We build welding, handling and machine-loading cells for car-parts plants, and buy in the arms.
We now want our own floor-mounted six-axis industrial robot arm, 1,000 a year, run from our existing cabinet.

1. Payload 165 kg, with its centre up to 150 mm ahead of the tool flange.
2. Reach at least 2,350 mm from the vertical turning axis to the wrist centre, with no dead sector round the foot.
3. The tool tips at least 110° each way from the forearm's line. It turns at least 300° each way about that line and about its own axis.
4. Speed at least 100°/s on the three main axes and 160°/s on the wrist axes.
5. Repeatability ±0.2 mm.
6. With the wrist straight, the front metre of the arm enters a 400 mm round opening.
7. Mass at most 1,300 kg, for our cranes.
8. It stands on our floor plates. These have M20 threads at (±309, ±236) and (±318, ±282) mm from the centre, and four locating pins, made for 48 mm holes, on a 550 mm square.
9. Tool flange to ISO 9409-1-125-6-M10.
10. 400 V three-phase supply, with a mean draw of 2.5 kW. The amplifiers and safety chain are in the cabinet.
11. It knows its position after being switched off.
12. Near the elbow the tool gets 24 V at 1.5 A, three inputs, three outputs and air from a 6 mm hose.
13. Every axis holds its load when power fails. The three main axes have hard stops that bear full drive torque.
14. IP54, among coolant mist and dust.
15. A mid-priced machine: cost matters, but not ahead of uptime.
16. We machine and assemble ourselves. Our suppliers include foundries, forges, gear cutters, sheet-metal and welding shops, extruders, moulders, rubber shops and board assemblers.

## Design

**What the load asks of each axis**

The payload weighs 165 × 9.81 = 1,619 N. I put the flange 355 mm ahead of the wrist centre, so the load's centre is 505 mm out. That makes 820 N·m on the tipping axis J5, and I allow 100 more for the hand itself. With the wrist bent sideways, J4 sees the same 920.

Reach comes from three lengths. The shoulder stands 530 mm ahead of the turning axis, the lower arm is 1,075 long and the forearm 1,080. With the lower arm leaning 76° forward and the forearm level, the wrist centre is at 530 + 1,075 × sin 76° + 1,080 = 2,653 mm.

At the elbow J3, the payload makes 1,619 × 1.585 = 2,570 N·m. The forearm and wrist add an estimated 1,200, so J3 must hold about 3,770. At the shoulder J2, I estimate more than 8,000 N·m.

**Keeping the shoulder drive affordable**

A 5.5 kW motor gives 35 N·m. Through a 201:1 reducer at 80 % efficiency that is 5,630 N·m, and the reducer itself is rated at 5,000. Holding more than 8,000 would take a larger motor and reducer, and would waste current in a standing arm when the mean draw may be only 2.5 kW.

A counterweight that takes off 4,000 N·m at half a metre would weigh 815 kg, which breaks the mass limit. So I use a spring balancer. Its barrel swings between two cheeks of the turret, and its rod pulls a crank pin 235 mm behind J2. Leaning the arm either way draws the rod out. At 76° forward the pull is 25.6 kN on a lever of 233 mm, or 5,970 N·m.

One spring of that rate, 258 mm across with seven working coils, needs 28 mm wire. With its closed ends it would be solid at about 250 mm, but only 238 is left at full stroke. Three nested springs of 23, 19 and 15 mm wire fit. The middle one is wound left-hand so that the coils cannot lock together, and stepped seats keep them 5 mm apart.

**A slim front end**

Motors on the wrist would be simplest to gear. But a wrist motor with its encoder cap is about 270 mm long, so on the J5 axis it would stand far outside the 400 mm opening. Two of them, 13.3 kg each, would also add 280 N·m at J3, which then exceeds its reducer's 3,900.

So all three wrist motors sit behind the elbow and drive three concentric shafts through the forearm. J4's reducer is at the forearm's front. J5 is driven by a 2:1 bevel pair. J6 is driven by two mitre pairs with three spur gears between them in the fork's cheek. No cable passes the wrist, so J4 and J6 can turn ±360°. The price is many gears, and motions that the controller must uncouple.

For the elbow I considered a parallel rod with the J3 motor down at the shoulder. It would spare J2 about 290 N·m, but it adds a link with its own bearings and narrows the elbow's travel. I put the motor at the elbow instead. The forearm lies beside the lower arm, its axis 150 mm to one side of the turning axis, so J3 can turn 312°.

**Drives**

| Axis | Ratio | Rated N·m | Needed N·m | °/s at 4,000 rpm |
|---|---|---|---|---|
| J1 | 164 | 4,600 | no weight | 146 |
| J2 | 201 | 5,000 | see the check | 119 |
| J3 | 174 | 3,900 | 3,770 | 138 |
| J4 | 104 | 1,000 | 920 | 230 |
| J5 | 122 | 1,000 | 920 | 197 |
| J6 | 86 | 700 | by tool offset | 279 |

The reducers are bought cycloidal units whose paired angular contact bearings also carry the joints. J1 and J3 are hollow, for the cables, so their motors stand aside, each driving a 136-tooth centre gear of the same pattern.

The gear teeth run as hardened, unground. At J1, 0.2 mm of play on a 136 mm radius, divided by 29, is 0.15 mm at the flange at full stretch. The reducers' own lost motion and the other axes' play come on top, and the total has to be worked out against ±0.2 mm.

**Stops past a full turn**

J1 turns ±185°, so a fixed stop would block it. Its dog meets a steel shoe that trails 20° each way in an arc slot. Peak torque puts 41 kN on the J1 stop, 51 on J3's and 59 on J2's. All three meet through polyurethane buffers, one degree past the range.

**Structure and how it is made**

At 1,000 a year, patterns and core boxes pay. Welded links would need many plates, stress relief and the same machining afterwards. The base is cast iron, and the turret and lower arm are ductile iron. Every casting from the elbow to the fork is A356 aluminium, because its weight loads J3 and J2. Machined lands stand proud of the cast walls.

The lower arm is a hollow box 180 mm deep and about 250 wide at its narrowest, with walls about 12 mm thick. J2's peak of 12.5 kN·m and the balancer's 5,970 N·m together stress it below 30 MPa, so stiffness and casting set the wall.

Gears are hobbed or milled from 16MnCr5 and case-hardened. The long shafts are cut from drawn stock. Brackets, clamps and panels are laser-cut sheet. The encoder caps are moulded. Motors, reducers, bearings, seals, buffers, connectors and cells are bought.

**Cables, position and tool supply**

The harness rises through a fixed tube in J1, loops round the shoulder, climbs the lower arm under clamps and a guard plate, and enters the elbow through J3's tube. Motor cores lie loose in sleeves so that they bear the twist. A bracket behind the elbow carries the tool socket and air union.

Each motor has a magnet and an encoder board. Four D cells keep the turn counters alive while the cabinet is off.

**Assembly and service**

The order is base, J1 reducer, turret, J2 with the lower arm, balancer, elbow, shafts and forearm, harness, wrist motors, wrist, and connector panel. The balancer is closed in a press. It is fitted or changed with the lower arm upright, where the pull is lowest at 9.7 kN, while jacking screws hold the spring disc. Most gear rooms have a grease nipple and an outlet plug. The wrist's two bevel rooms have only a plug each and are fed from the fork's spur gears through open bearings.

**Check against the brief**

The model that follows still has the 5,000 N·m reducer at J2. The larger one asked for below must be in it before I release it.

- Payload: missed narrowly at one place. Leaning back and reaching rearward, the balancer leaves J2 an estimated 4,850 N·m with the load on the flange face, and 5,090 with it 150 mm ahead, against 5,000 rated. Full load there must be limited in time, or kept within about 90 mm of the flange. That falls short of the brief, so J2 needs a reducer rated for at least its motor's 5,630 N·m, a tenth over the estimated load. Its price, its seats in the turret and the lower arm, and the higher peak on J2's stop have to be worked out. J3 has only 3 % to spare on an estimated forearm weight, and J4 and J5 8 % on an allowed hand weight, so these three aren't shown until both weights are worked out; the tilting moments on the reducers' bearings are still to be checked.
- Reach: met, 2,653 mm against 2,350, with 370° about the foot.
- Wrist travel: met, ±125° against 110° and ±360° against 300°.
- Speed: met, 115°/s against 100 on the slowest main axis and 180°/s against 160 on the slowest wrist axis. Full torque and full speed are not available together for long.
- Repeatability: not shown until the play of all axes is added up, then to be tested.
- Opening: met. The widest corner is 178 mm from the forearm's axis, so 356 mm across.
- Mass: to be tested. The first castings must be weighed.
- Floor plates: met, by eight 22 mm holes over your M20 threads and four of 48 mm on the 550 mm square.
- Tool flange: met. A centring ring 6 mm proud would ask for a recess in every flat tool plate, so the face has none. It is 160 mm across, as in the standard. From 15 mm behind the face the rim is 198 across, where it shields the J6 reducer's output seal. On a 156 mm circle, the head recesses of the twelve M8 screws into that reducer would break 5 mm out of the 160 mm front, so the screws sit on 136. At 25 kN each and a friction of 0.15 they grip with 12 × 25,000 × 0.15 × 0.068 = 3,060 N·m, against J6's peak of 1,750. The reducer's maker has still to confirm that circle.
- Supply: 400 V met by the motors' rating. Whether your amplifiers give J1's 22.6 A and your brake outputs 90 V has still to be asked. The 2.5 kW mean is to be tested on real cycles.
- Position memory: provided, to be tested.
- Tool supply: met, by an eight-pole 2 A socket for power and signals and a union for the 6 mm hose.
- Holding: met by the brakes. J4 is the closest: 12 N·m × 104 is 1,250 N·m, against 920.
- Stops: fitted on J1 to J3, to be tested at peak torque. First they need larger buffers, or metal faces beside them that meet before they are crushed: 59 kN on J2's 40 × 30 mm is 49 MPa, too much for polyurethane. J4 to J6 have none.
- IP54: to be tested, once covers protect the tool socket's solder cups, and the junction board and the inlets' rear contacts in the base, into which J1's open cable tube leads.
- Cost: not costed.
- Uptime: not shown. The lives of reducers, bearings and springs have to be calculated.

Two weak spots remain. While the lower arm leans back, J3 can bring the forearm against the turret or balancer, and only the controller prevents it. This stays open: your safety chain must limit J3 by J2's angle, if it can, or J3's stops must be set closer. Shrinkage voids may also stay in a bolt pillar of the lower arm, the turret's near cheek, the fork and the balancer barrel, so I will have the first castings X-rayed there.

design.py (build123d, millimetres) builds the pieces and their assembly, and ends with product, the parts list, where each made piece names the folder of its shop programs. Its other words: bodies: what moves as one, the first standing still; joins: how the copies of a body hold; joints: a tree, each at 0 in the pose drawn; stops: copies that meet at the end of a range; loops: pins that close a linkage; couples: gears, screws, belts and cables; followers: pushed along until they touch; springs: their two ends; order: each copy with the way it comes from, and how far; show: about six seconds of the product at work; stands: false if it is held, hung or bolted down; mounted: what a wall, door or bench holds; pushed: stays until it is moved on; yearly: how many are made in a year; spec: the ratings, loads, sizes and flows of such a product; drives: what moves each axis; tools: tool points with their payload; harnesses: wires and cables with their ends, holds and runs, cut to length. Part 1 of 5:

FILE: design.py
"""Six-axis industrial robot arm, 165 kg payload, with a spring balancer and an in-line wrist."""

from collections import defaultdict, namedtuple
from contextlib import contextmanager
from functools import cache
from math import acos, asin, atan2, cos, degrees, dist, hypot, pi, radians, sin, sqrt, tan

from build123d import *


X, Y, Z = Vector(1, 0, 0), Vector(0, 1, 0), Vector(0, 0, 1)
CUT = Mode.SUBTRACT
Cut = namedtuple("Cut", "kind points out d depth")  # machined holes: seat, bore, sink, drill, ream, tap or mouth
Gear = namedtuple("Gear", "teeth start end")
Keyway = namedtuple("Keyway", "shaft start end")
Bevel = namedtuple("Bevel", "teeth mate face")
Motor = namedtuple("Motor", "flange plate body length spigot circle screw shaft shoulder tip key rotor")
Spring = namedtuple("Spring", "wire outer coils hand step")
Cap = namedtuple("Cap", "height socket brim skirt")
Clamp = namedtuple("Clamp", "width height length rows")
Lug = namedtuple("Lug", "inner outer angle half")  # part of a ring; the half angle takes in its buffers


def polar(r, angle, about=(0, 0)):
    return about[0] + r * cos(radians(angle)), about[1] + r * sin(radians(angle))


def ring(r, count, first=0, about=(0, 0)):
    return [polar(r, first + 360 * k / count, about) for k in range(count)]


def tooling(points, out, depth):
    """Holes by which a casting is screwed to the machine's table"""
    return Cut("drill", points, out, 6.6, depth)


def bore_groove(points, out, bore):
    return Cut("bore", points, out, BORE_CIRCLIPS[bore][0], BORE_CIRCLIPS[bore][1] + 0.1)


def o_ring_recess(points, out, bore):
    """A step at the mouth of a pilot bore, in which the mating flange squeezes an O-ring"""
    return Cut("bore", points, out, bore + 2.7 * O_RING_CORD, SQUEEZED * O_RING_CORD)


def vent(points, out, wall):
    """A grease outlet for a flush M6 plug"""
    return [Cut("drill", points, out, TAP_DRILL[6], wall), Cut("tap", points, out, 6, 9)]


def deburred(cut, size=None):
    """The holes, and the chamfer that breaks the edge of their mouths."""
    return [cut, cut._replace(kind="mouth", depth=size or EDGE_BREAK)]


def corners(a, b, about=(0, 0)):
    return [(about[0] + i * a, about[1] + j * b) for i, j in ((1, 1), (-1, 1), (-1, -1), (1, -1))]


def fourfold(points):
    return [p for c, s in ((1, 0), (0, 1), (-1, 0), (0, -1)) for p in [(a * c - b * s, a * s + b * c) for a, b in points]]


def on_x(x, spots=((0, 0),)):
    return [(x, a, b) for a, b in spots]


def on_y(y, spots=((0, 0),)):
    return [(a, y, b) for a, b in spots]


def on_z(z, spots=((0, 0),)):
    return [(a, b, z) for a, b in spots]


# ---------------------------------------------------------------- axes and links
SHOULDER = (-530, 600)  # J2, ahead of J1 and above the floor
LOWER_ARM = 1075
FOREARM = 1080  # J3 to the wrist centre
FOREARM_Y = 150  # the forearm lies beside the lower arm
HAND = 355  # wrist centre to the flange face
LEAN = 49
J1_RANGE, J4_RANGE, J5_RANGE, J6_RANGE = (-185, 185), (-360, 360), (-125, 125), (-360, 360)
J2_RANGE = (-76 - LEAN, 60 - LEAN)
J3_RANGE = (-79 + LEAN, 233 + LEAN)  # the controller narrows it, by the angle of J2, where the forearm would meet the turret

# ---------------------------------------------------------------- fits and standard parts
PLAY, WIDE_PLAY = 0.05, 0.2  # off the diameter of pilots and sliding shafts, and of pilots over 200 mm
GRIP = 0.04  # on the diameter of pressed shafts and needle cups
WARM_GRIP = 0.06  # the same in aluminium, which grows away from them as it warms
SNUG = 0.012  # on one ring of each ball bearing; the other ring is a push fit, so that the bearing keeps its clearance
LEAD_IN = EDGE_BREAK = 0.5  # on seats, and on the cut edges that a hand meets
CAST_CHAMFER = 1  # round a milled face whose rim no cutter reaches
DRAFT, LAND = 1.2, 2  # machined lands stand so far proud of the cast wall
PITCH = {3: 0.5, 4: 0.7, 5: 0.8, 6: 1, 8: 1.25, 10: 1.5, 12: 1.75, 16: 2, 20: 2.5, 24: 3}
TAP_DRILL = {3: 2.5, 4: 3.3, 5: 4.2, 6: 5, 8: 6.8, 10: 8.5, 12: 10.2, 16: 14, 20: 17.5, 24: 21}
CLEAR = {3: 3.4, 4: 4.5, 5: 5.5, 6: 6.6, 8: 9, 10: 11, 12: 13.5, 16: 17.5, 20: 22}
CAP_HEAD = {3: (5.5, 2.5), 4: (7, 3), 5: (8.5, 4), 6: (10, 5), 8: (13, 6), 10: (16, 8), 12: (18, 10), 16: (24, 14), 20: (30, 17)}  # ISO 4762: head, key
KEYS = {20: (6, 6, 3.5), 24: (8, 7, 4), 31: (6, 6, 3.5), 32: (10, 8, 5), 44: (6, 6, 3.5)}  # DIN 6885 by shaft: width, height, depth; tubes take a shallow key
SHORT_KEY = 20
GEAR_COLLAR = 12.5  # radius with which a gear on a 20 shaft meets its bearing; the keyway runs out through it
O_RING_CORD, GASKET, SQUEEZED = 2, 1.5, 0.8  # seals are pressed to four fifths
BEARINGS = {"6004": (20, 42, 12), "6009": (45, 75, 16), "6012": (60, 95, 18), "61814": (70, 90, 10),
            "61904": (20, 37, 9), "61907": (35, 55, 10), "61909": (45, 68, 12), "61911": (55, 80, 13), "NNF5008": (40, 68, 38)}  # ISO 15
NEEDLES = {"HK4020": (40, 47, 20), "HK5020": (50, 58, 20), "HK5520": (55, 63, 20)}  # ISO 3245
MODULE, BEVEL_MODULE, PRESSURE_ANGLE, BACKLASH = 2, 5, 20, 0.1  # the teeth run as hardened, unground; their backlash lies ahead of the reducers
CIRCLIPS = {40: (37.5, 1.75), 45: (42.5, 1.75)}  # DIN 471: groove, thickness
BORE_CIRCLIPS = {37: (39, 1.5), 42: (44.5, 1.75)}  # DIN 472
BEVEL_TIP, BEVEL_FLANK, BEVEL_ROOT, BEVEL_BACKLASH = 0.9, -0.8, -1.25, 0.14  # heights in modules from the pitch cone

# ---------------------------------------------------------------- stops of J1 to J3: cast lugs that bear the drives' peak, 41 to 60 kN
OVERTRAVEL = 1  # they meet one degree past the range
BUFFER, BUFFER_SEAT, BUFFER_SCREWS = (40, 30, 25), 5, [(-11, 0), (11, 0)]  # length, width, thickness
J1_DOG, SHOE_LUG = Lug(274, 318, 180, 10), Lug(283, 309, 0, 4)
J2_LUG = Lug(190, 232, 42, 13.5)  # on the turret
J2_DOGS = [J2_LUG._replace(angle=J2_LUG.angle + LEAN + end + side * (J2_LUG.half + OVERTRAVEL + 7), half=7) for end, side in zip(J2_RANGE, (-1, 1))]
J3_DOG = Lug(168, 212, 296, 15)  # on the lower arm
J3_LUG = J3_DOG._replace(angle=J3_DOG.angle - LEAN + sum(J3_RANGE) / 2 - 180, half=180 - (J3_RANGE[1] - J3_RANGE[0]) / 2 - OVERTRAVEL - J3_DOG.half)


def buffer_seats(lug, plane):
    """Where the buffers lie on both flanks of a lug; the plane's origin is on the joint's axis."""
    ways = [[Vector(polar(1, lug.angle + side * angle)) for angle in (lug.half, lug.half + 90)] for side in (-1, 1)]
    middle = sqrt(((lug.inner + lug.outer) / 2) ** 2 - BUFFER[2] ** 2)
    return [plane.location * Plane(outward * middle - onward * BUFFER[2], outward, onward).location for outward, onward in ways]


def buffer_threads(seats):
    return [Cut("tap", [(seat * Pos(*spot)).position for spot in BUFFER_SCREWS], seat.z_axis.direction, 6, 13) for seat in seats]


# ---------------------------------------------------------------- servo motors: flange face at z = 0, shaft toward +z, socket toward +x
MAIN = Motor(flange=174, plate=18, body=160, length=170, spigot=114.3, circle=200, screw=12, shaft=32, shoulder=6, tip=45, key=(12, 40), rotor=100)
SMALL = Motor(flange=130, plate=12, body=126, length=160, spigot=110, circle=145, screw=8, shaft=24, shoulder=5, tip=32, key=(9, 29), rotor=70)
SPIGOT_HEIGHT, POWER_SOCKET_IN, POWER_SOCKET_HEIGHT = 3, 24, 14
CAP_CORNER, CAP_FLAT, CAP_WALL, CAP_SOCKET_D = 66, 50, 3, 16.2
SLIM_CAP, WIDE_CAP = Cap(height=105, socket=79, brim=124, skirt=0), Cap(height=80, socket=56, brim=170, skirt=45)  # on the elbow; on the turret
CAP_NOTCH = (42, 36, 7)  # widths at its mouth and top, and how far under the brim it ends
CAP_BOSS, CAP_EAR = (38, 6), (53, 5)  # radius and height of the round end; where the two corner ears start, and their height
CAP_SCREWS = corners(39.5, 39.5)
UPRIGHT_R, TOP_R, ROOT_R = 6, 3, 1.5  # of mouldings: outside on upright and on top edges, and in the corners between walls
ENCODER_BOARD, BOARD_THICK, BOARD_LIFT, BOARD_HOLE = 56, 1.6, 8, 3.2
ENCODER_SCREWS = corners(23, 23)
MAGNET, MAGNET_SEAT, MAGNET_POCKET = (6, 4), 1.5, 1  # the pocket centres it; most of it stands clear of the steel rotor

# ---------------------------------------------------------------- hollow drive of J1 and J3: z = 0 is the reducer's mounting face
HOLLOW_LENGTH, CASE_PILOT, CARRIER_PILOT, PILOT_HEIGHT = 105, 284, 140, 6
GEAR_ROOM, GEAR_ROOF, HUB_BEARING = 35, 48, 22
CENTRE_TEETH = Gear(136, 10, 32)
CENTRE_GEAR = [(41, 13), (45.1, 13), (45.1, 10), (138, 10), (138, 32), (45 - SNUG / 2, 32), (45 - SNUG / 2, HUB_BEARING), (41, HUB_BEARING)]
CENTRE_DISH = (56, 122, 18)  # inner radius, outer radius, floor
CENTRE_SCREWS = ring(70, 6)
CENTRE_CUTS = [Cut("drill", on_z(CENTRE_DISH[2], CENTRE_SCREWS), Z, CLEAR[8], 10)]
TUBE_LINER, LINER_START = (59.4, 63 + 2 * GRIP, 157), -109  # it stands on a shoulder in the tube
CABLE_TUBE = [(34, -115), (42, -115), (42, -111), (35 + GRIP / 2, -111), (35 + GRIP / 2, -90), (35, -89), (35, 45), (34, 47), (32.5, 47), (31.5, 45),
              (31.5, LINER_START), (30.5, LINER_START), (30.5, -111)]
TUBE_SEAL = (70, 90, 10)
J1_TEETH, J2_TEETH, J3_TEETH = Gear(24, 119, 143), Gear(18, 72, 100), Gear(54, 42, 66)
MAIN_KEYWAY = Keyway(MAIN.shaft, MAIN.shoulder, 43)
MAIN_RUN_OUT, SMALL_RUN_OUT = 6, 4  # grooves that take the chips at the end of blind keyways
MAIN_SOCKET = [(4.5, 49), (16, 49), (16, MAIN.shoulder)]
J1_PINION = [*MAIN_SOCKET, (27.5, 6), (27.5, 100), (21, 100), (21, 119), (26, 119), (26, 143), (7.5, 143), (7.5, 131), (4.5, 131)]
J2_PINION = [*MAIN_SOCKET, (24, 6), (24, 53), (15, 53), (15, 72), (20, 72), (20, 100), (4.5, 100)]
J3_PINION = [*MAIN_SOCKET, (26, 6), (26, 42), (56, 42), (56, 66), (7.5, 66), (7.5, 56), (4.5, 56)]
RATIO = {"J1": 29, "J2": 201, "J3": 69, "J4": 59, "J5": 29, "J6": 41}  # of the cycloidal reducers


def centres(a, b):
    return MODULE * (a.teeth + b.teeth) / 2


# ---------------------------------------------------------------- base
BASE_HALF, BASE_NOTCH, BASE_NOTCH_END, BASE_CORNER = 340, 207, 279, 27
BASE_TOP, BASE_FOOT, BASE_LEDGE, LEDGE_Y, BASE_WALL, BASE_CEILING = 163, 32, 153, 292, 14, 141
BASE_BOSS, BASE_BOSS_TOP, BASE_WELL = 260, 188, 198
J1_FACE = 220
J1_SEAT = J1_FACE - HOLLOW_LENGTH
J1_SEAT_R, WELL_BOTTOM = 168, 87
J1_CARRIER_SCREWS = ring(115, 12, 15)
ANCHORS = [p for spot in ((309, 236), (318, 282)) for p in corners(*spot)]  # eight M20 floor bolts
LOCATORS, LOCATOR_D = corners(275, 275), 48
LOCATOR_CONE = [(0, -4), (LOCATOR_D / 2 - 3, -4), (LOCATOR_D / 2 + 1, 0), (0, 0)]  # cast in, so that boring leaves a chamfer on top of the foot
BASE_EYES, EYE_BOSS_END = corners(120, 314), 105  # threads for lifting eyes
FRONT_PADS, FRONT_PAD_X = (-161, 161), -BASE_HALF - 3
FRONT_SCREWS = [(y, z) for y in FRONT_PADS for z in (64, 114)]
PANEL_X, PANEL_Z, PANEL, PANEL_OPENING = BASE_HALF + 3, 80, (396, 132), (356, 96)
PANEL_SCREWS = [(y, z) for y in (-188, -68, 68, 188) for z in (-57, 57)]
STOP_TRAVEL = J1_RANGE[1] + OVERTRAVEL - 180 + J1_DOG.half + SHOE_LUG.half  # the J1 stop trails so far each way
STOP_R, STOP_PAD, STOP_POCKET, STOP_BOSS = (SHOE_LUG.inner + SHOE_LUG.outer) / 2, 168, 24, 130
STOP_SHOE, SHOE_THICK, SHOE_PLAY, SHOE_HEIGHT = (40, 10), 23.6, 0.4, 68  # width and half angle of its sole
KEEPER_R, KEEPER_WIDTH, KEEPER_THICK = 300, 72, 9.53
KEEPER_SCREWS = [polar(326, side * angle) for side in (-1, 1) for angle in (5, 11, 17, 29)]
LEDGE_STEP, FRONT_RECESS = (172, 3), (128, 3)  # half length and height; half width and depth
BASE_CLAMPS = (150, 48), (150, -44)  # of the turret's bundle and of the arm's
SHEET, THIN_SHEET, PLATE, BEND_R, FLAP_RELIEF = 3.04, 2.66, 4.76, 3, 9
DECK_CLAMP, STRAP, LOWER_CLAMP, UPPER_CLAMP = Clamp(24, 20.5, 26, (0,)), Clamp(30, 27, 26, (0,)), Clamp(32, 27, 48, (-14, 14)), Clamp(42, 20, 60, (-20, 20))
CLAMP_FOOT, CLAMP_HOLE, STRAP_TAB = 28, 19, 36  # from the inside of the clamp's leg; each foot of a strap has a tab with a second screw


def clamp_screws(clamp, about=(0, 0)):
    return [(about[0] + side * (clamp.width / 2 + CLAMP_HOLE), about[1] + row) for side in (-1, 1) for row in [*clamp.rows, *[-side * STRAP_TAB] * (clamp is STRAP)]]


BASE_TOOLING_SPOTS = corners(313, 313)
BASE_TOOLING = [*deburred(tooling(on_z(BASE_FOOT, BASE_TOOLING_SPOTS), Z, BASE_FOOT)), Cut("drill", on_z(-3, BASE_TOOLING_SPOTS), -Z, CLEAR[16], 12)]
SOLE_MOUTHS = [Cut("mouth", on_z(0, spots), -Z, d, EDGE_BREAK) for spots, d in ((LOCATORS, LOCATOR_D), (ANCHORS, CLEAR[20]), (BASE_TOOLING_SPOTS, CLEAR[16]))]
WELL_MOUTHS = [Cut("mouth", on_z(WELL_BOTTOM, spots), -Z, d, EDGE_BREAK) for spots, d in (([(0, 0)], CARRIER_PILOT), (J1_CARRIER_SCREWS, 16))]
ANCHOR_HOLES = deburred(Cut("drill", on_z(BASE_FOOT, ANCHORS), Z, CLEAR[20], BASE_FOOT + 4))
BASE_CUTS = [
    Cut("seat", on_z(J1_SEAT), Z, CARRIER_PILOT, J1_SEAT - WELL_BOTTOM + 1),
    Cut("tap", on_z(J1_SEAT, J1_CARRIER_SCREWS), Z, 16, 32),
    Cut("bore", on_z(0, LOCATORS), -Z, LOCATOR_D, BASE_FOOT + 1),
    *deburred(Cut("tap", on_z(BASE_LEDGE, BASE_EYES), Z, 20, 30)),
    Cut("tap", on_z(STOP_PAD, KEEPER_SCREWS), Z, 8, 23),
    Cut("tap", on_z(WELL_BOTTOM, [(x + b, y + a) for clamp, (x, y) in zip((DECK_CLAMP, LOWER_CLAMP), BASE_CLAMPS) for a, b in clamp_screws(clamp)]), -Z, 6, 15),
    Cut("tap", on_x(FRONT_PAD_X, FRONT_SCREWS), -X, 8, 24),
    Cut("tap", on_x(PANEL_X, [(y, PANEL_Z + z) for y, z in PANEL_SCREWS]), X, 6, 24),
]
# the connector panel's own x runs along the robot's y
POWER_INLET, SIGNAL_INLET, INLET_CUTOUT, INLET_SCREWS = (38, 0), (-28, 0), (35, 82), corners(16, 51.5)  # housings of size 16 B
BATTERY_AT, BATTERY_BOX, BATTERY_DEPTH, BATTERY_SCREWS = (126, 0), 76, 68, corners(43, 30)
D_CELL = (33.2, 61.5)  # IEC LR20
AIR_INLET, AIR_HOLE, EARTH_AT = (-164, 24), 14.2, (-164, -24)
JUNCTION_AT, JUNCTION_BOARD, JUNCTION_SCREWS, JUNCTION_LIFT = (-103, 0), (84, 76), corners(37, 33), 10

# ---------------------------------------------------------------- turret
DECK_BOTTOM, DECK_TOP = 320, 365
DECK = [(257, -270), (257, 270), (-235, 270), (-492, 240), (-492, -70), (-406, -70), (-404, -221), (-236, -270)]
DECK_POCKETS = [[(0, 18), (238, 18), (238, 252), (0, 252)], [(-388, -118), (-388, -206), (-234, -250), (238, -250), (238, -118)]]  # none under the shoulder
DECK_WEB = 22
SKIRT = [(0, J1_FACE), (258, J1_FACE), (258, 229), (252, 234), (222, 246), (216, 256), (216, 312), (224, DECK_BOTTOM), (0, DECK_BOTTOM)]
WELL_FLOOR = 248
TURRET_WELL = [(0, J1_FACE + GEAR_ROOF), (152, J1_FACE + GEAR_ROOF), (164, WELL_FLOOR), (197, WELL_FLOOR), (200, 252), (202, 360), (207, DECK_TOP), (0, DECK_TOP)]
J1_MOTOR_ANGLE, J1_MOTOR_SEAT, PEDESTAL_R, J1_NEEDLE_Z = 110, 372, 46, 290
J1_MOTOR = polar(centres(J1_TEETH, CENTRE_TEETH), J1_MOTOR_ANGLE)
TURRET_CIRCLE = 185
HIDDEN_SCREW = polar(TURRET_CIRCLE, J1_MOTOR_ANGLE + 13)  # reached through the pedestal
TURRET_SCREWS = [polar(TURRET_CIRCLE, a) for a in range(0, 360, 15) if abs(a - J1_MOTOR_ANGLE) > 30]
BALANCER_Y = -50  # so that the clevis passes the J2 stop
PIVOT, CHEEK_IN, CHEEK_OUT = (272, 542), 166.5, 212  # the cheeks' faces from the balancer's middle
NEAR_CHEEK = [(-236, DECK_TOP - 5), (257, DECK_TOP - 5), (352, 550), (300, 616), (-236, 446)]
CHEEK_PANEL = [(-226, 374), (248, 374), (335, 548), (295, 599), (-226, 434)]
FAR_CHEEK = [(166, DECK_TOP - 5), (257, DECK_TOP - 5), (338, 545), (297, 598), (232, 575)]
CHEEK_Y, PANEL_DEPTH, CHEEK_BOSS = (-270, -221), 11, 46
TRUNNION_SCREWS = ring(27, 4, 45)
J2_RIM, J2_FACE, J2_MOTOR_SEAT, J2_HOUSING_R, J2_FLANGE_R = 30, 48, 76, 187, 180
J2_HOUSING = [(0, J2_RIM + 0.5), (J2_HOUSING_R, J2_RIM + 0.5), (J2_HOUSING_R, 100), (182, 109), (166, 122), (156, 122), (154, 82), (146, 73), (128, 73), (125, J2_MOTOR_SEAT), (0, J2_MOTOR_SEAT)]
J2_CASE_SCREWS = ring(172, 24, 7.5)
J2_WEB = [(-488, DECK_TOP - 5), (-205, DECK_TOP - 5), (-385, 705), (-530, 600), (-560, 425)]
J2_WEBS = ((34, 62), (84, 100))
CLEVIS_TROUGH = (-500, -170, -104, 4, 342)  # x from, x to, y from, y to, floor
WEB_RIM = 20  # closes the two webs to a box
KEEL = [(-140, 229), (-250, 229), (-343, 278), (-405, 310), (-405, DECK_BOTTOM), (-140, DECK_BOTTOM)]  # a box of three ribs carries the shoulder on the skirt
KEELS, KEEL_FLOOR = ((-11, 11), (55, 73), (130, 148)), [*KEEL[:3], (-337, 289), (-246, 241), (-140, 241)]
BUTTRESSES, BUTTRESS_FOOT, BUTTRESS_THICK = ((-452, 455), (-362, 580)), 236, 18  # x and height of the ribs across the webs
J1_DOG_Z, J1_DOG_ROOT = (180, J1_FACE + 4, 262), Lug(208, J1_DOG.outer, J1_DOG.angle, 9)  # its tip, its root's underside and top
J2_LUG_Y, J2_DOG_TIP, J3_DOG_TIP, J3_LUG_TIP = (-3, 100), 29, 8, -23
J1_BUFFERS = buffer_seats(J1_DOG, Plane.XY.offset(J1_DOG_Z[0] + BUFFER[1] / 2 + 1))
J2_BUFFERS = buffer_seats(J2_LUG, Plane((SHOULDER[0], (J2_LUG_Y[0] + J2_DOG_TIP) / 2, SHOULDER[1]), X, -Y))
DRAINS = [Cut("drill", on_z(WELL_FLOOR + 4, [polar(226, angle)]), Vector(polar(1, angle)), 10, 33) for angle in (22.5, 52.5)]  # of the well
DRAIN_BOSS = (9, -16)  # radius and root
APRON_X, APRON_Y, APRON_TOP, APRON_SCREWS = (-530, -410), (-10, 250), 346, corners(20, 95, (-450, 120))
BRACKET_Y, BRACKET_X, BRACKET_TOP, BRACKET_SLANT, BRACKET_FLANGE = -160, (-367, -197), 515, 52, 42
BRACKET_SCREWS = [(-345, -133), (-225, -133)]
BRACKET_CLAMP, DECK_STRAP = (-278, 428), (-200, 185)
J1_GREASE, J2_GREASE = [polar(105, 200), polar(105, 340)], [polar(112, 90, SHOULDER), polar(112, 270, SHOULDER)]  # inlet, outlet
DECK_RIM_HOLES = [(-380, 220), (-160, 252), (120, 252)]
TURRET_TOOLING = [*deburred(tooling(on_z(DECK_TOP, [*DECK_RIM_HOLES, (-420, 18), (225, 240), (225, -150)]), Z, 46)),
                  *deburred(tooling(on_y(J2_WEBS[1][1], [(-480, 390), (-400, 390), (-320, 390), (-245, 390), (-320, 540)]), Y, 68))]
TURRET_CUTS = [
    Cut("seat", on_z(J1_FACE), -Z, CASE_PILOT, PILOT_HEIGHT + 2),
    Cut("seat", on_z(J1_FACE + GEAR_ROOM), -Z, *TUBE_SEAL[1:]),
    Cut("tap", on_z(DECK_BOTTOM, APRON_SCREWS), -Z, 6, 15),
    *buffer_threads(J1_BUFFERS + J2_BUFFERS), *[cut for drain in DRAINS for cut in deburred(drain)],
    *deburred(tooling(on_z(DECK_BOTTOM, DECK_RIM_HOLES), -Z, 2)),
    Cut("drill", on_z(J1_FACE, [*TURRET_SCREWS, HIDDEN_SCREW]), -Z, CLEAR[12], 28),
    Cut("seat", on_z(J1_MOTOR_SEAT, [J1_MOTOR]), Z, MAIN.spigot, 4),
    Cut("seat", on_z(J1_MOTOR_SEAT - 4, [J1_MOTOR]), Z, NEEDLES["HK5520"][1] - GRIP, J1_MOTOR_SEAT - 4 - J1_NEEDLE_Z),
    Cut("sink", on_z(WELL_FLOOR, TURRET_SCREWS), Z, 20, 2),
    Cut("sink", on_z(J1_MOTOR_SEAT - 4, [HIDDEN_SCREW]), Z, 20, J1_MOTOR_SEAT - 2 - WELL_FLOOR),
    Cut("tap", on_z(J1_MOTOR_SEAT, ring(MAIN.circle / 2, 4, 45, J1_MOTOR)), Z, 12, 26),
    Cut("tap", on_z(DECK_TOP, BRACKET_SCREWS + clamp_screws(DECK_CLAMP, DECK_STRAP)), Z, 6, 15),
    Cut("tap", on_z(J1_FACE + GEAR_ROOF, J1_GREASE), Z, 6, 15),
    Cut("bore", on_y(J2_RIM + 0.5, [SHOULDER]), -Y, 2 * J2_FLANGE_R + 1, J2_FACE - J2_RIM - 0.5),
    Cut("seat", on_y(J2_FACE, [SHOULDER]), -Y, CASE_PILOT, PILOT_HEIGHT + 1),
    Cut("seat", on_y(J2_FACE + PILOT_HEIGHT + 1, [SHOULDER]), -Y, MAIN.spigot, 25),
    Cut("tap", on_y(J2_FACE, [(SHOULDER[0] + a, SHOULDER[1] + b) for a, b in J2_CASE_SCREWS]), -Y, 10, 21),
    Cut("tap", on_y(J2_MOTOR_SEAT, ring(MAIN.circle / 2, 4, 45, SHOULDER)), Y, 12, 25),
    Cut("tap", on_y(J2_MOTOR_SEAT, J2_GREASE), Y, 6, 23),
    *[cut for side in (-1, 1) for cut in (
        Cut("seat", on_y(BALANCER_Y + side * CHEEK_OUT, [PIVOT]), Y * side, 40, CHEEK_OUT - CHEEK_IN + 1),
        Cut("tap", on_y(BALANCER_Y + side * CHEEK_OUT, [(PIVOT[0] + a, PIVOT[1] + b) for a, b in TRUNNION_SCREWS]), Y * side, 6, 14))],
]
NECK_R = 162  # the dark rings of the J2 and J3 reducers

# ---------------------------------------------------------------- lower arm: z along it from J2, x toward its back
ARM_IN, ARM_OUT, ARM_PARTING, ARM_R, ARM_WALL = -25, -205, -50, 160, 12
ARM_FRONT = [(-147, LOWER_ARM / 2)]
ARM_BACK = [(116, 284), (104, 520), (106, 760)]
ARM_SECTIONS = [(ARM_IN, 5.5), (ARM_IN - 5, 0.5), (ARM_PARTING, 0), (ARM_OUT + 6, 3), (ARM_OUT, 9)]  # y, inset: draft and edge breaks
CUP_R, CUP_FLOOR, ARM_SEAT, POCKET_FLOOR = 145, -168, -95, -184
PILLAR, POCKET, SPOKE, HUB_RECESS = (67, 124), (48, 128), 26, (36, 18)
BOLT_GROUPS = {0: (140, 260, 20), LOWER_ARM: (90, 210, 330)}


def output_screws(groups, about=(0, 0)):
    """Three groups of three M16 and seven M10 on a main reducer's carrier."""
    return {16: [polar(86, g + 20 * k, about) for g in groups for k in (-1, 0, 1)],
            10: [polar(113, g + 10 * k, about) for g in groups for k in range(-3, 4)]}


CRANK, LUG_R, LUG_HALF = 235, 48, 18.5  # the balancer's pin behind J2
DOG_ROOT = (150, 20)  # radius and half angle at which the outer J2 dog grows from the arm's head
J3_BUFFERS = buffer_seats(J3_DOG, Plane((0, (J3_DOG_TIP + J3_LUG_TIP) / 2, LOWER_ARM), X, -Y))
GATE_PAD = (70, 17.5)  # what is left of the gate, under J2
CORE_HOLES, CORE_HOLE_D = [(-20, 300), (-20, 540), (-20, 780)], 90
CABLE_WINDOW_ANGLE, CABLE_WINDOW_Y, CABLE_WINDOW = 30, -146, (79, 43, 15.5)
EDGE_STRIP = 1.5  # lines the window
WINDOW_WAY = Vector(*on_y(0, [polar(1, CABLE_WINDOW_ANGLE)])[0])
ARM_PADS, ARM_PAD = [(x, z) for z in (193, 724, 900) for x in (-74, 74)], (66, 32, 6)
LOWER_CLAMP_AT, STRAP_AT, UPPER_CLAMP_AT, GUARD_AT = (-8, 185), (-36, 328), (0, 807), (-56, 477)
GUARD, GUARD_LIFT, GUARD_SCREWS = (144, 184), 42, [(x, z) for x in (-57, 57) for z in (-78, 0, 78)]
SADDLE, SADDLE_SEAT, SADDLE_ANGLE = (24, 15, 9), 3.5, 71  # two tie saddles lie under the harness on the arm's head
SADDLES = [polar(r, CABLE_WINDOW_ANGLE, (0, LOWER_ARM)) for r in (96, 132)]
ARM_TOOLING = [tooling(on_y(ARM_OUT, [STRAP_AT, (-40, 530), (-5, 530), UPPER_CLAMP_AT]), -Y, ARM_WALL + 1)]
ARM_CUTS = [
    *[Cut("seat", on_y(ARM_SEAT, [(0, z)]), Y, CARRIER_PILOT, PILOT_HEIGHT + 2) for z in BOLT_GROUPS],
    *[cut for z, groups in BOLT_GROUPS.items() for size, spots in output_screws(groups, (0, z)).items() for cut in (
        Cut("sink", on_y(POCKET_FLOOR, spots), -Y, CAP_HEAD[size][0] + 2, 2),
        Cut("drill", on_y(POCKET_FLOOR + 2, spots), -Y, CLEAR[size], ARM_SEAT - POCKET_FLOOR))],
    Cut("seat", on_y(BALANCER_Y + LUG_HALF, [(CRANK, 0)]), Y, BEARINGS["NNF5008"][1] - GRIP / 2, 2 * LUG_HALF + 1),
    *buffer_threads(J3_BUFFERS),
    Cut("tap", on_y(ARM_OUT, SADDLES), -Y, 5, 11),
    *deburred(Cut("tap", on_y(ARM_OUT - ARM_PAD[2], [(x, z + dz) for x, z in ARM_PADS for dz in (-17, 17)]), -Y, 12, 22)),
    Cut("tap", on_y(ARM_OUT, [*clamp_screws(LOWER_CLAMP, LOWER_CLAMP_AT), *clamp_screws(STRAP, STRAP_AT), *clamp_screws(UPPER_CLAMP, UPPER_CLAMP_AT),
                              *[(GUARD_AT[0] + a, GUARD_AT[1] + b) for a, b in GUARD_SCREWS]]), -Y, 6, 15),
]

# ---------------------------------------------------------------- balancer: z along it from the pivot toward the rear
CRANK_PIN = polar(CRANK, -LEAN, SHOULDER)
BALANCER_SPAN = dist(CRANK_PIN, PIVOT)
BARREL_R, BARREL_FLANGE, BARREL_BORE, BARREL_FRONT, BARREL_REAR, SPRING_SEAT = 152, 168, 138, -180, 195, -156
BARREL_RIM, BARREL_PILOT = -205, 60
# shot-peened and preset, with ground ends: 9.7 kN with the lower arm upright and 25.6 kN at full stroke
NEST = OUTER_SPRING, MIDDLE_SPRING, INNER_SPRING = Spring(23, 258, 7, "right", 0), Spring(19, 202, 9, "left", 4), Spring(15, 154, 11.5, "right", 8)
SPRING_FREE = 600


def spring_steps(floor, side, play):
    """Steps that centre the outer and the middle spring by their bores, 5 apart"""
    return [(spring.outer / 2 - spring.wire - play, floor + side * seat.step) for spring, within in zip(NEST, NEST[1:]) for seat in (spring, within)]


BARREL_SKIN = [(BARREL_R, BARREL_RIM), (BARREL_R, 174), (156, 178), (BARREL_FLANGE, 178)]
BARREL_ROOM = [(BARREL_BORE, 187), (BARREL_BORE, SPRING_SEAT + 6), (BARREL_BORE - 6, SPRING_SEAT), *spring_steps(SPRING_SEAT, 1, 1.5), (BARREL_PILOT, SPRING_SEAT + INNER_SPRING.step)]
BARREL = [(BARREL_PILOT, BARREL_FRONT), (136, BARREL_FRONT), (141, BARREL_RIM), *BARREL_SKIN, (BARREL_FLANGE, BARREL_REAR), (141, BARREL_REAR), (141, 187), *BARREL_ROOM]
FRONT_PLATE_SCREWS, BELL_SCREWS, END_COVER_SCREWS = ring(86, 6, 30), ring(160, 12, 15), ring(107, 4, 45)
TRUNNION_FACE, TRUNNION_BOSS = CHEEK_IN - 2, 42
LIFT_ANGLE, LIFT_BOSSES, LIFT_CHAMFER = -128, (-72, 72), 1.8
LIFT_WAY = Vector(*polar(1, LIFT_ANGLE))
LIFT_THREADS = [(*polar(BARREL_R - 4, LIFT_ANGLE), z) for z in LIFT_BOSSES]
LIFT_PLUG = (18, 2, 9)  # closes each lifting thread once the balancer is hung: collar, its height, thread length
BARREL_CUTS = [
    Cut("tap", on_z(BARREL_FRONT, FRONT_PLATE_SCREWS), -Z, 16, 36),
    Cut("tap", on_z(BARREL_REAR, BELL_SCREWS), Z, 8, 20),
    *[Cut("seat", on_y(side * TRUNNION_FACE), Y * side, NEEDLES["HK4020"][1] - GRIP, 21) for side in (-1, 1)],
    *deburred(Cut("sink", [(*polar(BARREL_R, LIFT_ANGLE), z) for z in LIFT_BOSSES], LIFT_WAY, 40, 4), LIFT_CHAMFER),
    *deburred(Cut("tap", LIFT_THREADS, LIFT_WAY, 12, 14)),
]
PLATE_FACE, PLATE_HUB, PLATE_SINK, ROD_WIPER = -200, -112, 10, (60, 88, 9)
FRONT_PLATE = [(37.5, PLATE_FACE + 7), (44, PLATE_FACE + 7), (44, PLATE_FACE), (122, PLATE_FACE), (128, BARREL_FRONT - 4), (128, BARREL_FRONT),
               (BARREL_PILOT - PLAY / 2, BARREL_FRONT), (BARREL_PILOT - PLAY / 2, PLATE_HUB), (37.5, PLATE_HUB)]
FRONT_PLATE_CUTS = [Cut("sink", on_z(PLATE_FACE, FRONT_PLATE_SCREWS), -Z, 28, PLATE_SINK), Cut("drill", on_z(PLATE_FACE + PLATE_SINK, FRONT_PLATE_SCREWS), -Z, CLEAR[16], 11)]
ROD_D, ROD_LENGTH, ROD_START = 60, 619, 245  # the rod starts so far from the crank pin
ROD_GUIDE = [(ROD_D / 2 + 0.02, -72.5), (37.5 + GRIP / 2, -72.5), (37.5 + GRIP / 2, 0), (45, 0), (45, 7.5), (ROD_D / 2 + 0.02, 7.5)]  # its bore as pressed in
SHAFT_LEAD_IN = 1
ROD_CUTS = [Cut("tap", on_z(0), -Z, 24, 42), Cut("tap", on_z(ROD_LENGTH), Z, 24, 42)]
BELL_END = 340  # which keeps the coils apart at full stroke
BELL = [(141 - WIDE_PLAY / 2, 189), (141 - WIDE_PLAY / 2, BARREL_REAR), (BARREL_FLANGE, BARREL_REAR), (BARREL_FLANGE, 203), (BARREL_R, 203), (150, 305), (146, 322), (128, BELL_END),
        (84, BELL_END), (84, 329), (126, 329), (132, 323), (135, 189)]
BELL_CUTS = [Cut("drill", on_z(BARREL_REAR, BELL_SCREWS), -Z, CLEAR[8], 9), Cut("tap", on_z(BELL_END, END_COVER_SCREWS), Z, 6, 13)]
END_COVER_FLANGE, END_COVER_TOP, BREATHER = 3, 64, (70, 0)
COVER_SLEEVE, WASHER = (6.4, 8, END_COVER_FLANGE), (6.4, 12, 1.6)  # the screws clamp on steel
END_COVER = [(0, 0), (116, 0), (115, END_COVER_FLANGE), (97, END_COVER_FLANGE), (95, 56), (87, END_COVER_TOP), (0, END_COVER_TOP)]
END_COVER_ROOM = [(0, 0), (94, 0), (92, 55), (86, 61), (0, 61)]
DISC_HUB, DISC_PILOT = 16, INNER_SPRING.outer / 2 - INNER_SPRING.wire - 1
SPRING_DISC = [(12.5, -DISC_HUB), (DISC_PILOT, -DISC_HUB), (DISC_PILOT, -INNER_SPRING.step), *spring_steps(0, -1, 1)[::-1], (128, 0), (128, 10), (40, 18), (12.5, 18)]
ROD_END = ROD_START + ROD_LENGTH - BALANCER_SPAN
DISC_Z, ROD_STUD = ROD_END + DISC_HUB, 100
SPRING_FITTED = DISC_Z - SPRING_SEAT
CLEVIS_HALF, CLEVIS_GAP, CLEVIS_THROAT, CLEVIS_R, CLEVIS_END = 37, 21, 75, 38, 275
CLEVIS_COLLAR = [(0, 205), (30, 205), (42, 232), (86, 257), (90, 260), (90, 271), (44, 272), (42, CLEVIS_END), (0, CLEVIS_END)]
CLEVIS_CUTS = [Cut("seat", on_y(-CLEVIS_HALF), -Y, 40, 2 * CLEVIS_HALF + 1), Cut("seat", on_z(CLEVIS_END), Z, ROD_D, CLEVIS_END - ROD_START), Cut("tap", on_z(ROD_START), Z, 24, 62)]
CRANK_PIN_PROFILE = [(0, -6), (25, -6), (25, 0), (20 - PLAY / 4, 0), (20 - PLAY / 4, 80), (0, 80)]
CRANK_GROOVE = 2 * CLEVIS_HALF + 0.3
TRUNNION = [(0, -68), (20 - PLAY / 4, -68), (20 - PLAY / 4, 0), (44, 0), (44, 12), (34, 12), (34, 10), (0, 10)]  # its end locates the barrel sideways
TRUNNION_CUTS = [*deburred(Cut("sink", on_z(10, TRUNNION_SCREWS), Z, 11, 6)), Cut("drill", on_z(4, TRUNNION_SCREWS), Z, CLEAR[6], 5)]

# ---------------------------------------------------------------- elbow housing: origin on J3, x toward the rear
DRUM_R, J3_FACE, DRUM_END, DRUM_WALL, HOOD_END = 197, 10, 290, 11, 75
MOTOR_WALL, GEAR_WALL, NOSE_R, NOSE_FACE, NOSE_ROOM, NOSE_PILOT = -30, -45, 126, 225, 98.5, 202
DRUM_STEP = (137, 10)  # angle and height of the step across the drum's brow
J3_MOTOR, J3_MOTOR_SEAT = polar(centres(J3_TEETH, CENTRE_TEETH), -78), 85  # crosswise under the wrist motors
J3_CASE_SCREWS = [p for p in ring(151.5, 24, 4.5) if dist(p, J3_MOTOR) > 68]
CAST_WALL = MOTOR_WALL - LAND
PINION_TEETH = {"J4": Gear(52, 57, 77), "J5": Gear(31, 37, 55), "J6": Gear(31, 17, 35)}  # from the motor's flange
WHEEL_TEETH = {"J4": Gear(92, 88, 106), "J5": Gear(65, 68, 84), "J6": Gear(65, 48, 64)}  # ahead of J3
WRIST_MOTORS = {axis: (FOREARM_Y + side * sqrt(centres(PINION_TEETH[axis], WHEEL_TEETH[axis]) ** 2 - up ** 2), up)
                for axis, side, up in (("J4", 1, 93), ("J5", -1, 93), ("J6", 1, -39))}
WRIST_MOTOR_SCREWS = on_x(MOTOR_WALL, [p for spot in WRIST_MOTORS.values() for p in ring(SMALL.circle / 2, 4, 45, spot)])
J3_MOTOR_SCREWS = on_y(J3_MOTOR_SEAT, ring(MAIN.circle / 2, 4, 45, J3_MOTOR))
J3_MOTOR_LAND = (78, 12)  # radii of the land round the spigot and of the four bosses
WRIST_PAD = (SMALL.flange - 5, SMALL.flange - 5, 11)  # under each wrist motor
# the pads run together round the tail bearing, so that the wall is even and freezes toward its risers
WRIST_PADS = [WRIST_MOTORS["J4"], WRIST_MOTORS["J6"], (FOREARM_Y + 35, 0), *[(FOREARM_Y + side, WRIST_MOTORS["J5"][1]) for side in (-21, 35)]]
CARRIER_SCREWS, FOREARM_SCREWS = ring(114, 20, 9), ring(72, 12, 15)
SHELF_X, SHELF_Y, SHELF_Z, SHELF_EDGE, SHELF_LIP = (2, 300), 116, -92, 164, 50
SHELF_FACE, SHELF_SCREWS = J3_FACE + GEAR_ROOF + LAND, [(x, SHELF_Z + 30) for x in (10, 75, 150)]
J3_GREASE, GEARBOX_GREASE = [(118, 8), (112, -62)], [(-105, -20), (-105, -90)]
TAIL_BEARING, TAIL_FLOAT, TAIL_CAP = 37, 0.4, 5  # carries the J6 shaft's end; its circlip keeps all three shafts from walking back
TAIL_CIRCLIP = TAIL_BEARING - TAIL_FLOAT - BORE_CIRCLIPS[37][1]
ELBOW_TOOLING = [tooling(on_y(J3_FACE + GEAR_ROOF, [polar(172, a) for a in (-35, 40)]), Y, GEAR_ROOF + 4)]
ELBOW_CUTS = [
    Cut("seat", on_y(J3_FACE), -Y, CASE_PILOT, PILOT_HEIGHT + 2),
    Cut("seat", on_y(J3_FACE + GEAR_ROOM), -Y, *TUBE_SEAL[1:]),
    Cut("tap", on_y(J3_FACE, J3_CASE_SCREWS), -Y, 10, 21),
    Cut("seat", on_y(J3_MOTOR_SEAT, [J3_MOTOR]), Y, MAIN.spigot, 68),
    Cut("tap", J3_MOTOR_SCREWS, Y, 12, 26),
    Cut("tap", on_y(J3_FACE + GEAR_ROOM, J3_GREASE), -Y, 6, 15),
    Cut("tap", on_y(DRUM_END, GEARBOX_GREASE), Y, 6, 13),
    Cut("seat", on_x(MOTOR_WALL, WRIST_MOTORS.values()), X, SMALL.spigot, 15),
    Cut("tap", WRIST_MOTOR_SCREWS, X, 8, 18),
    Cut("tap", on_y(SHELF_FACE, SHELF_SCREWS), Y, 6, 18),
    Cut("seat", on_x(MOTOR_WALL, [(FOREARM_Y, 0)]), X, BEARINGS["61904"][1], MOTOR_WALL - GEAR_WALL + 1),
    bore_groove(on_x(0.1 - TAIL_CIRCLIP, [(FOREARM_Y, 0)]), X, BEARINGS["61904"][1]),
    Cut("bore", on_x(-NOSE_FACE, [(FOREARM_Y, 0)]), -X, NOSE_PILOT, 10), o_ring_recess(on_x(-NOSE_FACE, [(FOREARM_Y, 0)]), -X, NOSE_PILOT),
    Cut("tap", on_x(-NOSE_FACE, [(FOREARM_Y + b, a) for a, b in CARRIER_SCREWS]), -X, 8, 19),
]

# ---------------------------------------------------------------- forearm and its three shafts: z ahead of J3, x up
J4_FACE, J4_PILOT, SNOUT, FOREARM_ROOT, ROOT_LEDGE = 815, 200, 128, 248, 272
BEARING_CARRIER = [(47.5, SNOUT), (58, SNOUT), (60, 202), (65, 207), (84, 207), (92, 217), (NOSE_PILOT / 2 - WIDE_PLAY / 2, 217), (NOSE_PILOT / 2 - WIDE_PLAY / 2, NOSE_FACE), (NOSE_R, NOSE_FACE),
                   (NOSE_R, FOREARM_ROOT), (55, FOREARM_ROOT), (55, 240), (50, 240), (43, 146), (47.5, 146)]
CARRIER_CUTS = [Cut("sink", on_z(FOREARM_ROOT, CARRIER_SCREWS), Z, 14, 9), Cut("drill", on_z(FOREARM_ROOT - 9, CARRIER_SCREWS), Z, CLEAR[8], 15),
                Cut("tap", on_z(FOREARM_ROOT, FOREARM_SCREWS), Z, 12, 32)]
FOREARM_SKIN = [(55 - PLAY / 2, 242), (55 - PLAY / 2, FOREARM_ROOT), (NOSE_R, FOREARM_ROOT), (NOSE_R, 251),
                (107, 280), (101, 284), (101, 292), (105, 296), (105, 316), (101, 321), (101, 328), (96, 334), (95, 698), (102, 705), (102, 716), (109, 723), (109, 752),
                (114, 760), (117, 790), (135, 798), (135, J4_FACE)]
ROOT_BORE, LEDGE_R = 50, 84.5
FOREARM_ROOM = [(97, J4_FACE), (97, 745), (86, 700), (86, ROOT_LEDGE + 3), (LEDGE_R, ROOT_LEDGE + 3), (LEDGE_R, ROOT_LEDGE), (ROOT_BORE, ROOT_LEDGE), (ROOT_BORE, 242)]
CLAMP_RING = (58, 83, 6.35)  # spreads the root screws' load over the faced ledge: radii, thickness
FOREARM_BOSSES, FOREARM_BOSS = (385, 492, 599), (25, 110)
INNER_BOSS, RING_NOTCH = (9, 78), (22, 6)  # keeps each equipment thread blind: radius, end; lets the clamp ring pass it: width, depth
J4_CASE_SCREWS, J4_OUTPUT_SCREWS = ring(123, 18), ring(97, 20, 9)
FOREARM_CUTS = [
    Cut("drill", on_z(FOREARM_ROOT, FOREARM_SCREWS), -Z, CLEAR[12], 25),
    Cut("seat", on_z(J4_FACE), Z, J4_PILOT, 47),
    Cut("tap", on_z(J4_FACE, J4_CASE_SCREWS), Z, 8, 16),
    *deburred(Cut("sink", on_x(FOREARM_BOSS[1], [(0, z) for z in FOREARM_BOSSES]), X, 32, 4)),
    *deburred(Cut("tap", on_x(FOREARM_BOSS[1] - 4, [(0, z) for z in FOREARM_BOSSES]), X, 12, 18)),
]
SMALL_KEYWAY = Keyway(SMALL.shaft, SMALL.shoulder, 31)
SMALL_SOCKET = [(4.5, 35), (12, 35), (12, SMALL.shoulder), (20, SMALL.shoulder)]
PINIONS = {"J4": [*SMALL_SOCKET, (20, 57), (54, 57), (54, 77), (7.5, 77), (7.5, 42), (4.5, 42)],
           "J5": [*SMALL_SOCKET, (20, 37), (33, 37), (33, 55), (7.5, 55), (7.5, 42), (4.5, 42)],
           "J6": [*SMALL_SOCKET, (20, 17), (33, 17), (33, 35), (20, 35), (20, 42), (4.5, 42)]}
WHEELS = {"J4": [(34, 88), (94, 88), (94, 106), (42, 106), (34, 114), (34, SNOUT), (30 + SNUG / 2, SNOUT), (30 + SNUG / 2, 146), (22, 146), (22, 102),
                 (31, 102), (31, 100), (34, 100)],
          "J5": [(18.5, 68), (67, 68), (67, 84), (25, 84), (25, 88), (22.5 + SNUG / 2, 88), (22.5 + SNUG / 2, 100), (15.5, 100), (15.5, 77), (18.5, 77)],
          "J6": [(10, 46), (GEAR_COLLAR, 46), (GEAR_COLLAR, 48), (67, 48), (67, 64), (GEAR_COLLAR, 64), (GEAR_COLLAR, 68), (10, 68)]}
WHEEL_KEYWAYS = {"J4": Keyway(44, 102, 146), "J5": Keyway(31, 77, 100), "J6": Keyway(20, 46, 68)}
Shaft = namedtuple("Shaft", "stock bore d start end rear front keys grip")  # rear, front: lengths of the ground ends
SHAFTS = {"J4": Shaft(44.45, 34.93, 44, 104, 800, 42, 48, (114, 770), GRIP),
          "J5": Shaft(31.75, 22.23, 31, 78, 904, 24, 42, (79.5, 876), GRIP),
          "J6": Shaft(20.637, 0, 20, TAIL_BEARING, 938, 40, 36, (47.5, 912), SNUG)}

# ---------------------------------------------------------------- wrist: origin at its centre, z ahead, x up
J4_OUTPUT = 51  # the J4 reducer's output face from its mounting face
NECK_FACE = J4_FACE + J4_OUTPUT - FOREARM
NECK_FLANGE, NECK_PILOT, DISC_R, DISC_HALF, DISC_BORE, CHORD = (108, 22), 90, 172, 32, 138, 149
NECK_SEAT, NECK_COLLAR = NECK_FACE + NECK_FLANGE[1], (85, 3)  # the flange is faced under its screws, up to a collar: radius and height
NECK_SECTIONS = [(NECK_SEAT + NECK_COLLAR[1], NECK_COLLAR[0], NECK_COLLAR[0]), (-176, 84, 76), (-CHORD, 86, 54)]  # z, half height, half width
COVER_SCREWS = [p for p in ring(159, 18) if p[1] > -CHORD]
PINION_NEEDLE, PINION_BEARING = (143, 163), (192, 208)  # the bevel pinion's two bearings, behind the wrist centre

WRIST_CUTS = [
    Cut("seat", on_y(-DISC_HALF), -Y, 2 * DISC_BORE, 7), Cut("seat", on_y(DISC_HALF), Y, 2 * DISC_BORE, 7),
    *[Cut("tap", on_y(side * DISC_HALF, COVER_SCREWS), Y * side, 8, 19) for side in (-1, 1)],
    Cut("seat", on_z(NECK_FACE), -Z, NECK_PILOT, 6), Cut("seat", on_z(-PINION_BEARING[1]), -Z, *BEARINGS["6009"][1:]),
    Cut("bore", on_z(-PINION_BEARING[0]), -Z, 69, PINION_BEARING[0] - PINION_NEEDLE[1]),
    Cut("seat", on_z(-PINION_NEEDLE[1]), -Z, NEEDLES["HK5020"][1] - WARM_GRIP, NEEDLES["HK5020"][2]), Cut("bore", on_z(-PINION_NEEDLE[0]), -Z, 54, 14),
    Cut("drill", on_z(NECK_FACE, J4_OUTPUT_SCREWS), -Z, CLEAR[8], NECK_FLANGE[1] + 1),
    *[o_ring_recess(on_y(side * DISC_HALF), Y * side, 2 * DISC_BORE) for side in (-1, 1)], o_ring_recess(on_z(NECK_FACE), -Z, NECK_PILOT),
    *vent(on_x(-DISC_R), -X, DISC_R - DISC_BORE + 4),
]
J5_FACE, COVER_TOP, COVER_SEAT = 58, 100, 40
J5_BODY, J5_STEP = 106, 80  # radius and end of the J5 reducer's pilot
COVER_SKIN = [(132, 27), (DISC_BORE - WIDE_PLAY / 2, 27), (DISC_BORE - WIDE_PLAY / 2, DISC_HALF), (DISC_R, DISC_HALF), (DISC_R, 37), (152, 46), (96, COVER_TOP, 150)]
DRIVE_COVER = [*COVER_SKIN, (85, COVER_TOP), (85, J5_STEP + 1), (J5_BODY, J5_STEP + 1), (J5_BODY, J5_FACE), (130, J5_FACE), (132, 42)]
IDLE_COVER = [*COVER_SKIN, (40 - SNUG / 2, COVER_TOP), (40 - SNUG / 2, 79), (36, 79), (36, 76), (24, 76), (24, 58), (27.5, 58), (27.5, 48), (127, 48), (132, 42)]
IDLE_COVER_ROOM = [(40, 47), (126, 47), (90, 86), (54, 86), (50, 70)]
J5_CASE_SCREWS = ring(119, 20, 9)
COVER_CUTS = [Cut("sink", on_z(48, COVER_SCREWS), Z, 15, 48 - COVER_SEAT), Cut("drill", on_z(COVER_SEAT, COVER_SCREWS), Z, CLEAR[8], 9)]
DRIVE_COVER_CUTS = [*COVER_CUTS, Cut("tap", on_z(J5_FACE, J5_CASE_SCREWS), -Z, 8, 15)]
MITRE, J5_BEVEL_PINION, J5_BEVEL_WHEEL = Bevel(16, 16, 15), Bevel(16, 32, 20), Bevel(32, 16, 20)


def cone_of(bevel):
    """Pitch angle, cone distance, and the toe's share of it."""
    reach = BEVEL_MODULE * hypot(bevel.teeth, bevel.mate) / 2
    return atan2(bevel.teeth, bevel.mate), reach, 1 - bevel.face / reach


def bevel_rim(bevel):
    """Toe root, toe tip, heel tip and heel root of a blank whose apex is the origin."""
    angle, reach, toe = cone_of(bevel)
    return [(k * (reach * sin(angle) + h * BEVEL_MODULE * cos(angle)), k * (reach * cos(angle) - h * BEVEL_MODULE * sin(angle)))
            for k, h in ((toe, -1.4), (toe, BEVEL_TIP), (1, BEVEL_TIP), (1, -1.4))]


MITRE_NOSE, PINION_NOSE = bevel_rim(MITRE)[0][1], bevel_rim(J5_BEVEL_PINION)[0][1]
MITRE_BACK, MITRE_SCREW = 58, 53
MITRE_GEAR = [(10, MITRE_NOSE), *bevel_rim(MITRE), (20, 46), (20, 48), (17.5 + SNUG / 2, 48), (17.5 + SNUG / 2, MITRE_BACK), (10, MITRE_BACK)]
MITRE_CUTS = [Cut("tap", [(0, -18, MITRE_SCREW)], -Y, 6, 10)]
MITRE_BEARINGS, SHIM_PACK = (70, 121), 4  # the first mitre gear runs on a short shaft inside the bevel pinion, and the J6 shaft floats in its socket
MITRE_COLLAR, MITRE_CIRCLIP = MITRE_BEARINGS[1] + BEARINGS["61904"][2], MITRE_BEARINGS[0] - BORE_CIRCLIPS[37][1]
MITRE_SHAFT = [(0, 34), (10 - PLAY / 4, 34), (10 - PLAY / 4, 68), (10 + SNUG / 2, 69), (10 + SNUG / 2, MITRE_COLLAR), (12.5, MITRE_COLLAR), (12.5, 133), (16, 133), (16, 172),
               (10, 172), (10, 140), (0, 140)]
MITRE_SOCKET = Keyway(20, 140 + SMALL_RUN_OUT, 172)
BEVEL_PINION = [(18.5, PINION_NOSE), *bevel_rim(J5_BEVEL_PINION), (25, 88), (25, PINION_BEARING[0]), (22.5 + SNUG / 2, PINION_BEARING[0]), (22.5 + SNUG / 2, 214),
                (15.5, 214), (15.5, 174), (16.5, 174), (16.5, MITRE_COLLAR), (18.5, MITRE_COLLAR)]
BEVEL_WHEEL = [(10, 46), (57, 46), *bevel_rim(J5_BEVEL_WHEEL), (70, 56), (20, 56), (20, 72), (10, 72)]
MITRE_KEYWAY, BEVEL_PINION_KEYWAY, BEVEL_WHEEL_KEYWAY = Keyway(20, 32, MITRE_BACK), Keyway(31, MITRE_COLLAR, 214), Keyway(20, 46, 72)
PINION_GROOVE = PINION_BEARING[1]
FORK_IN, FORK_OUT, CHEEK_R, BARREL_START, J6_FACE, FORK_R, J6_PILOT = 102, 139, 104, 176, 272, 121, 200
CHEEK_NOSE = [(80, 212), (0, 246)]
GEAR_CHEEK = [(CHEEK_R, 0), (CHEEK_R, 140), (60, 269), (-60, 269), (-CHEEK_R, 140), (-CHEEK_R, 0)]
SPUR_TEETH, IDLER_TEETH, GEAR_FLOOR = Gear(30, 118, 136), Gear(86, 118, 136), 116
IDLER_Z = centres(SPUR_TEETH, IDLER_TEETH)
SIDE_Z = 2 * IDLER_Z
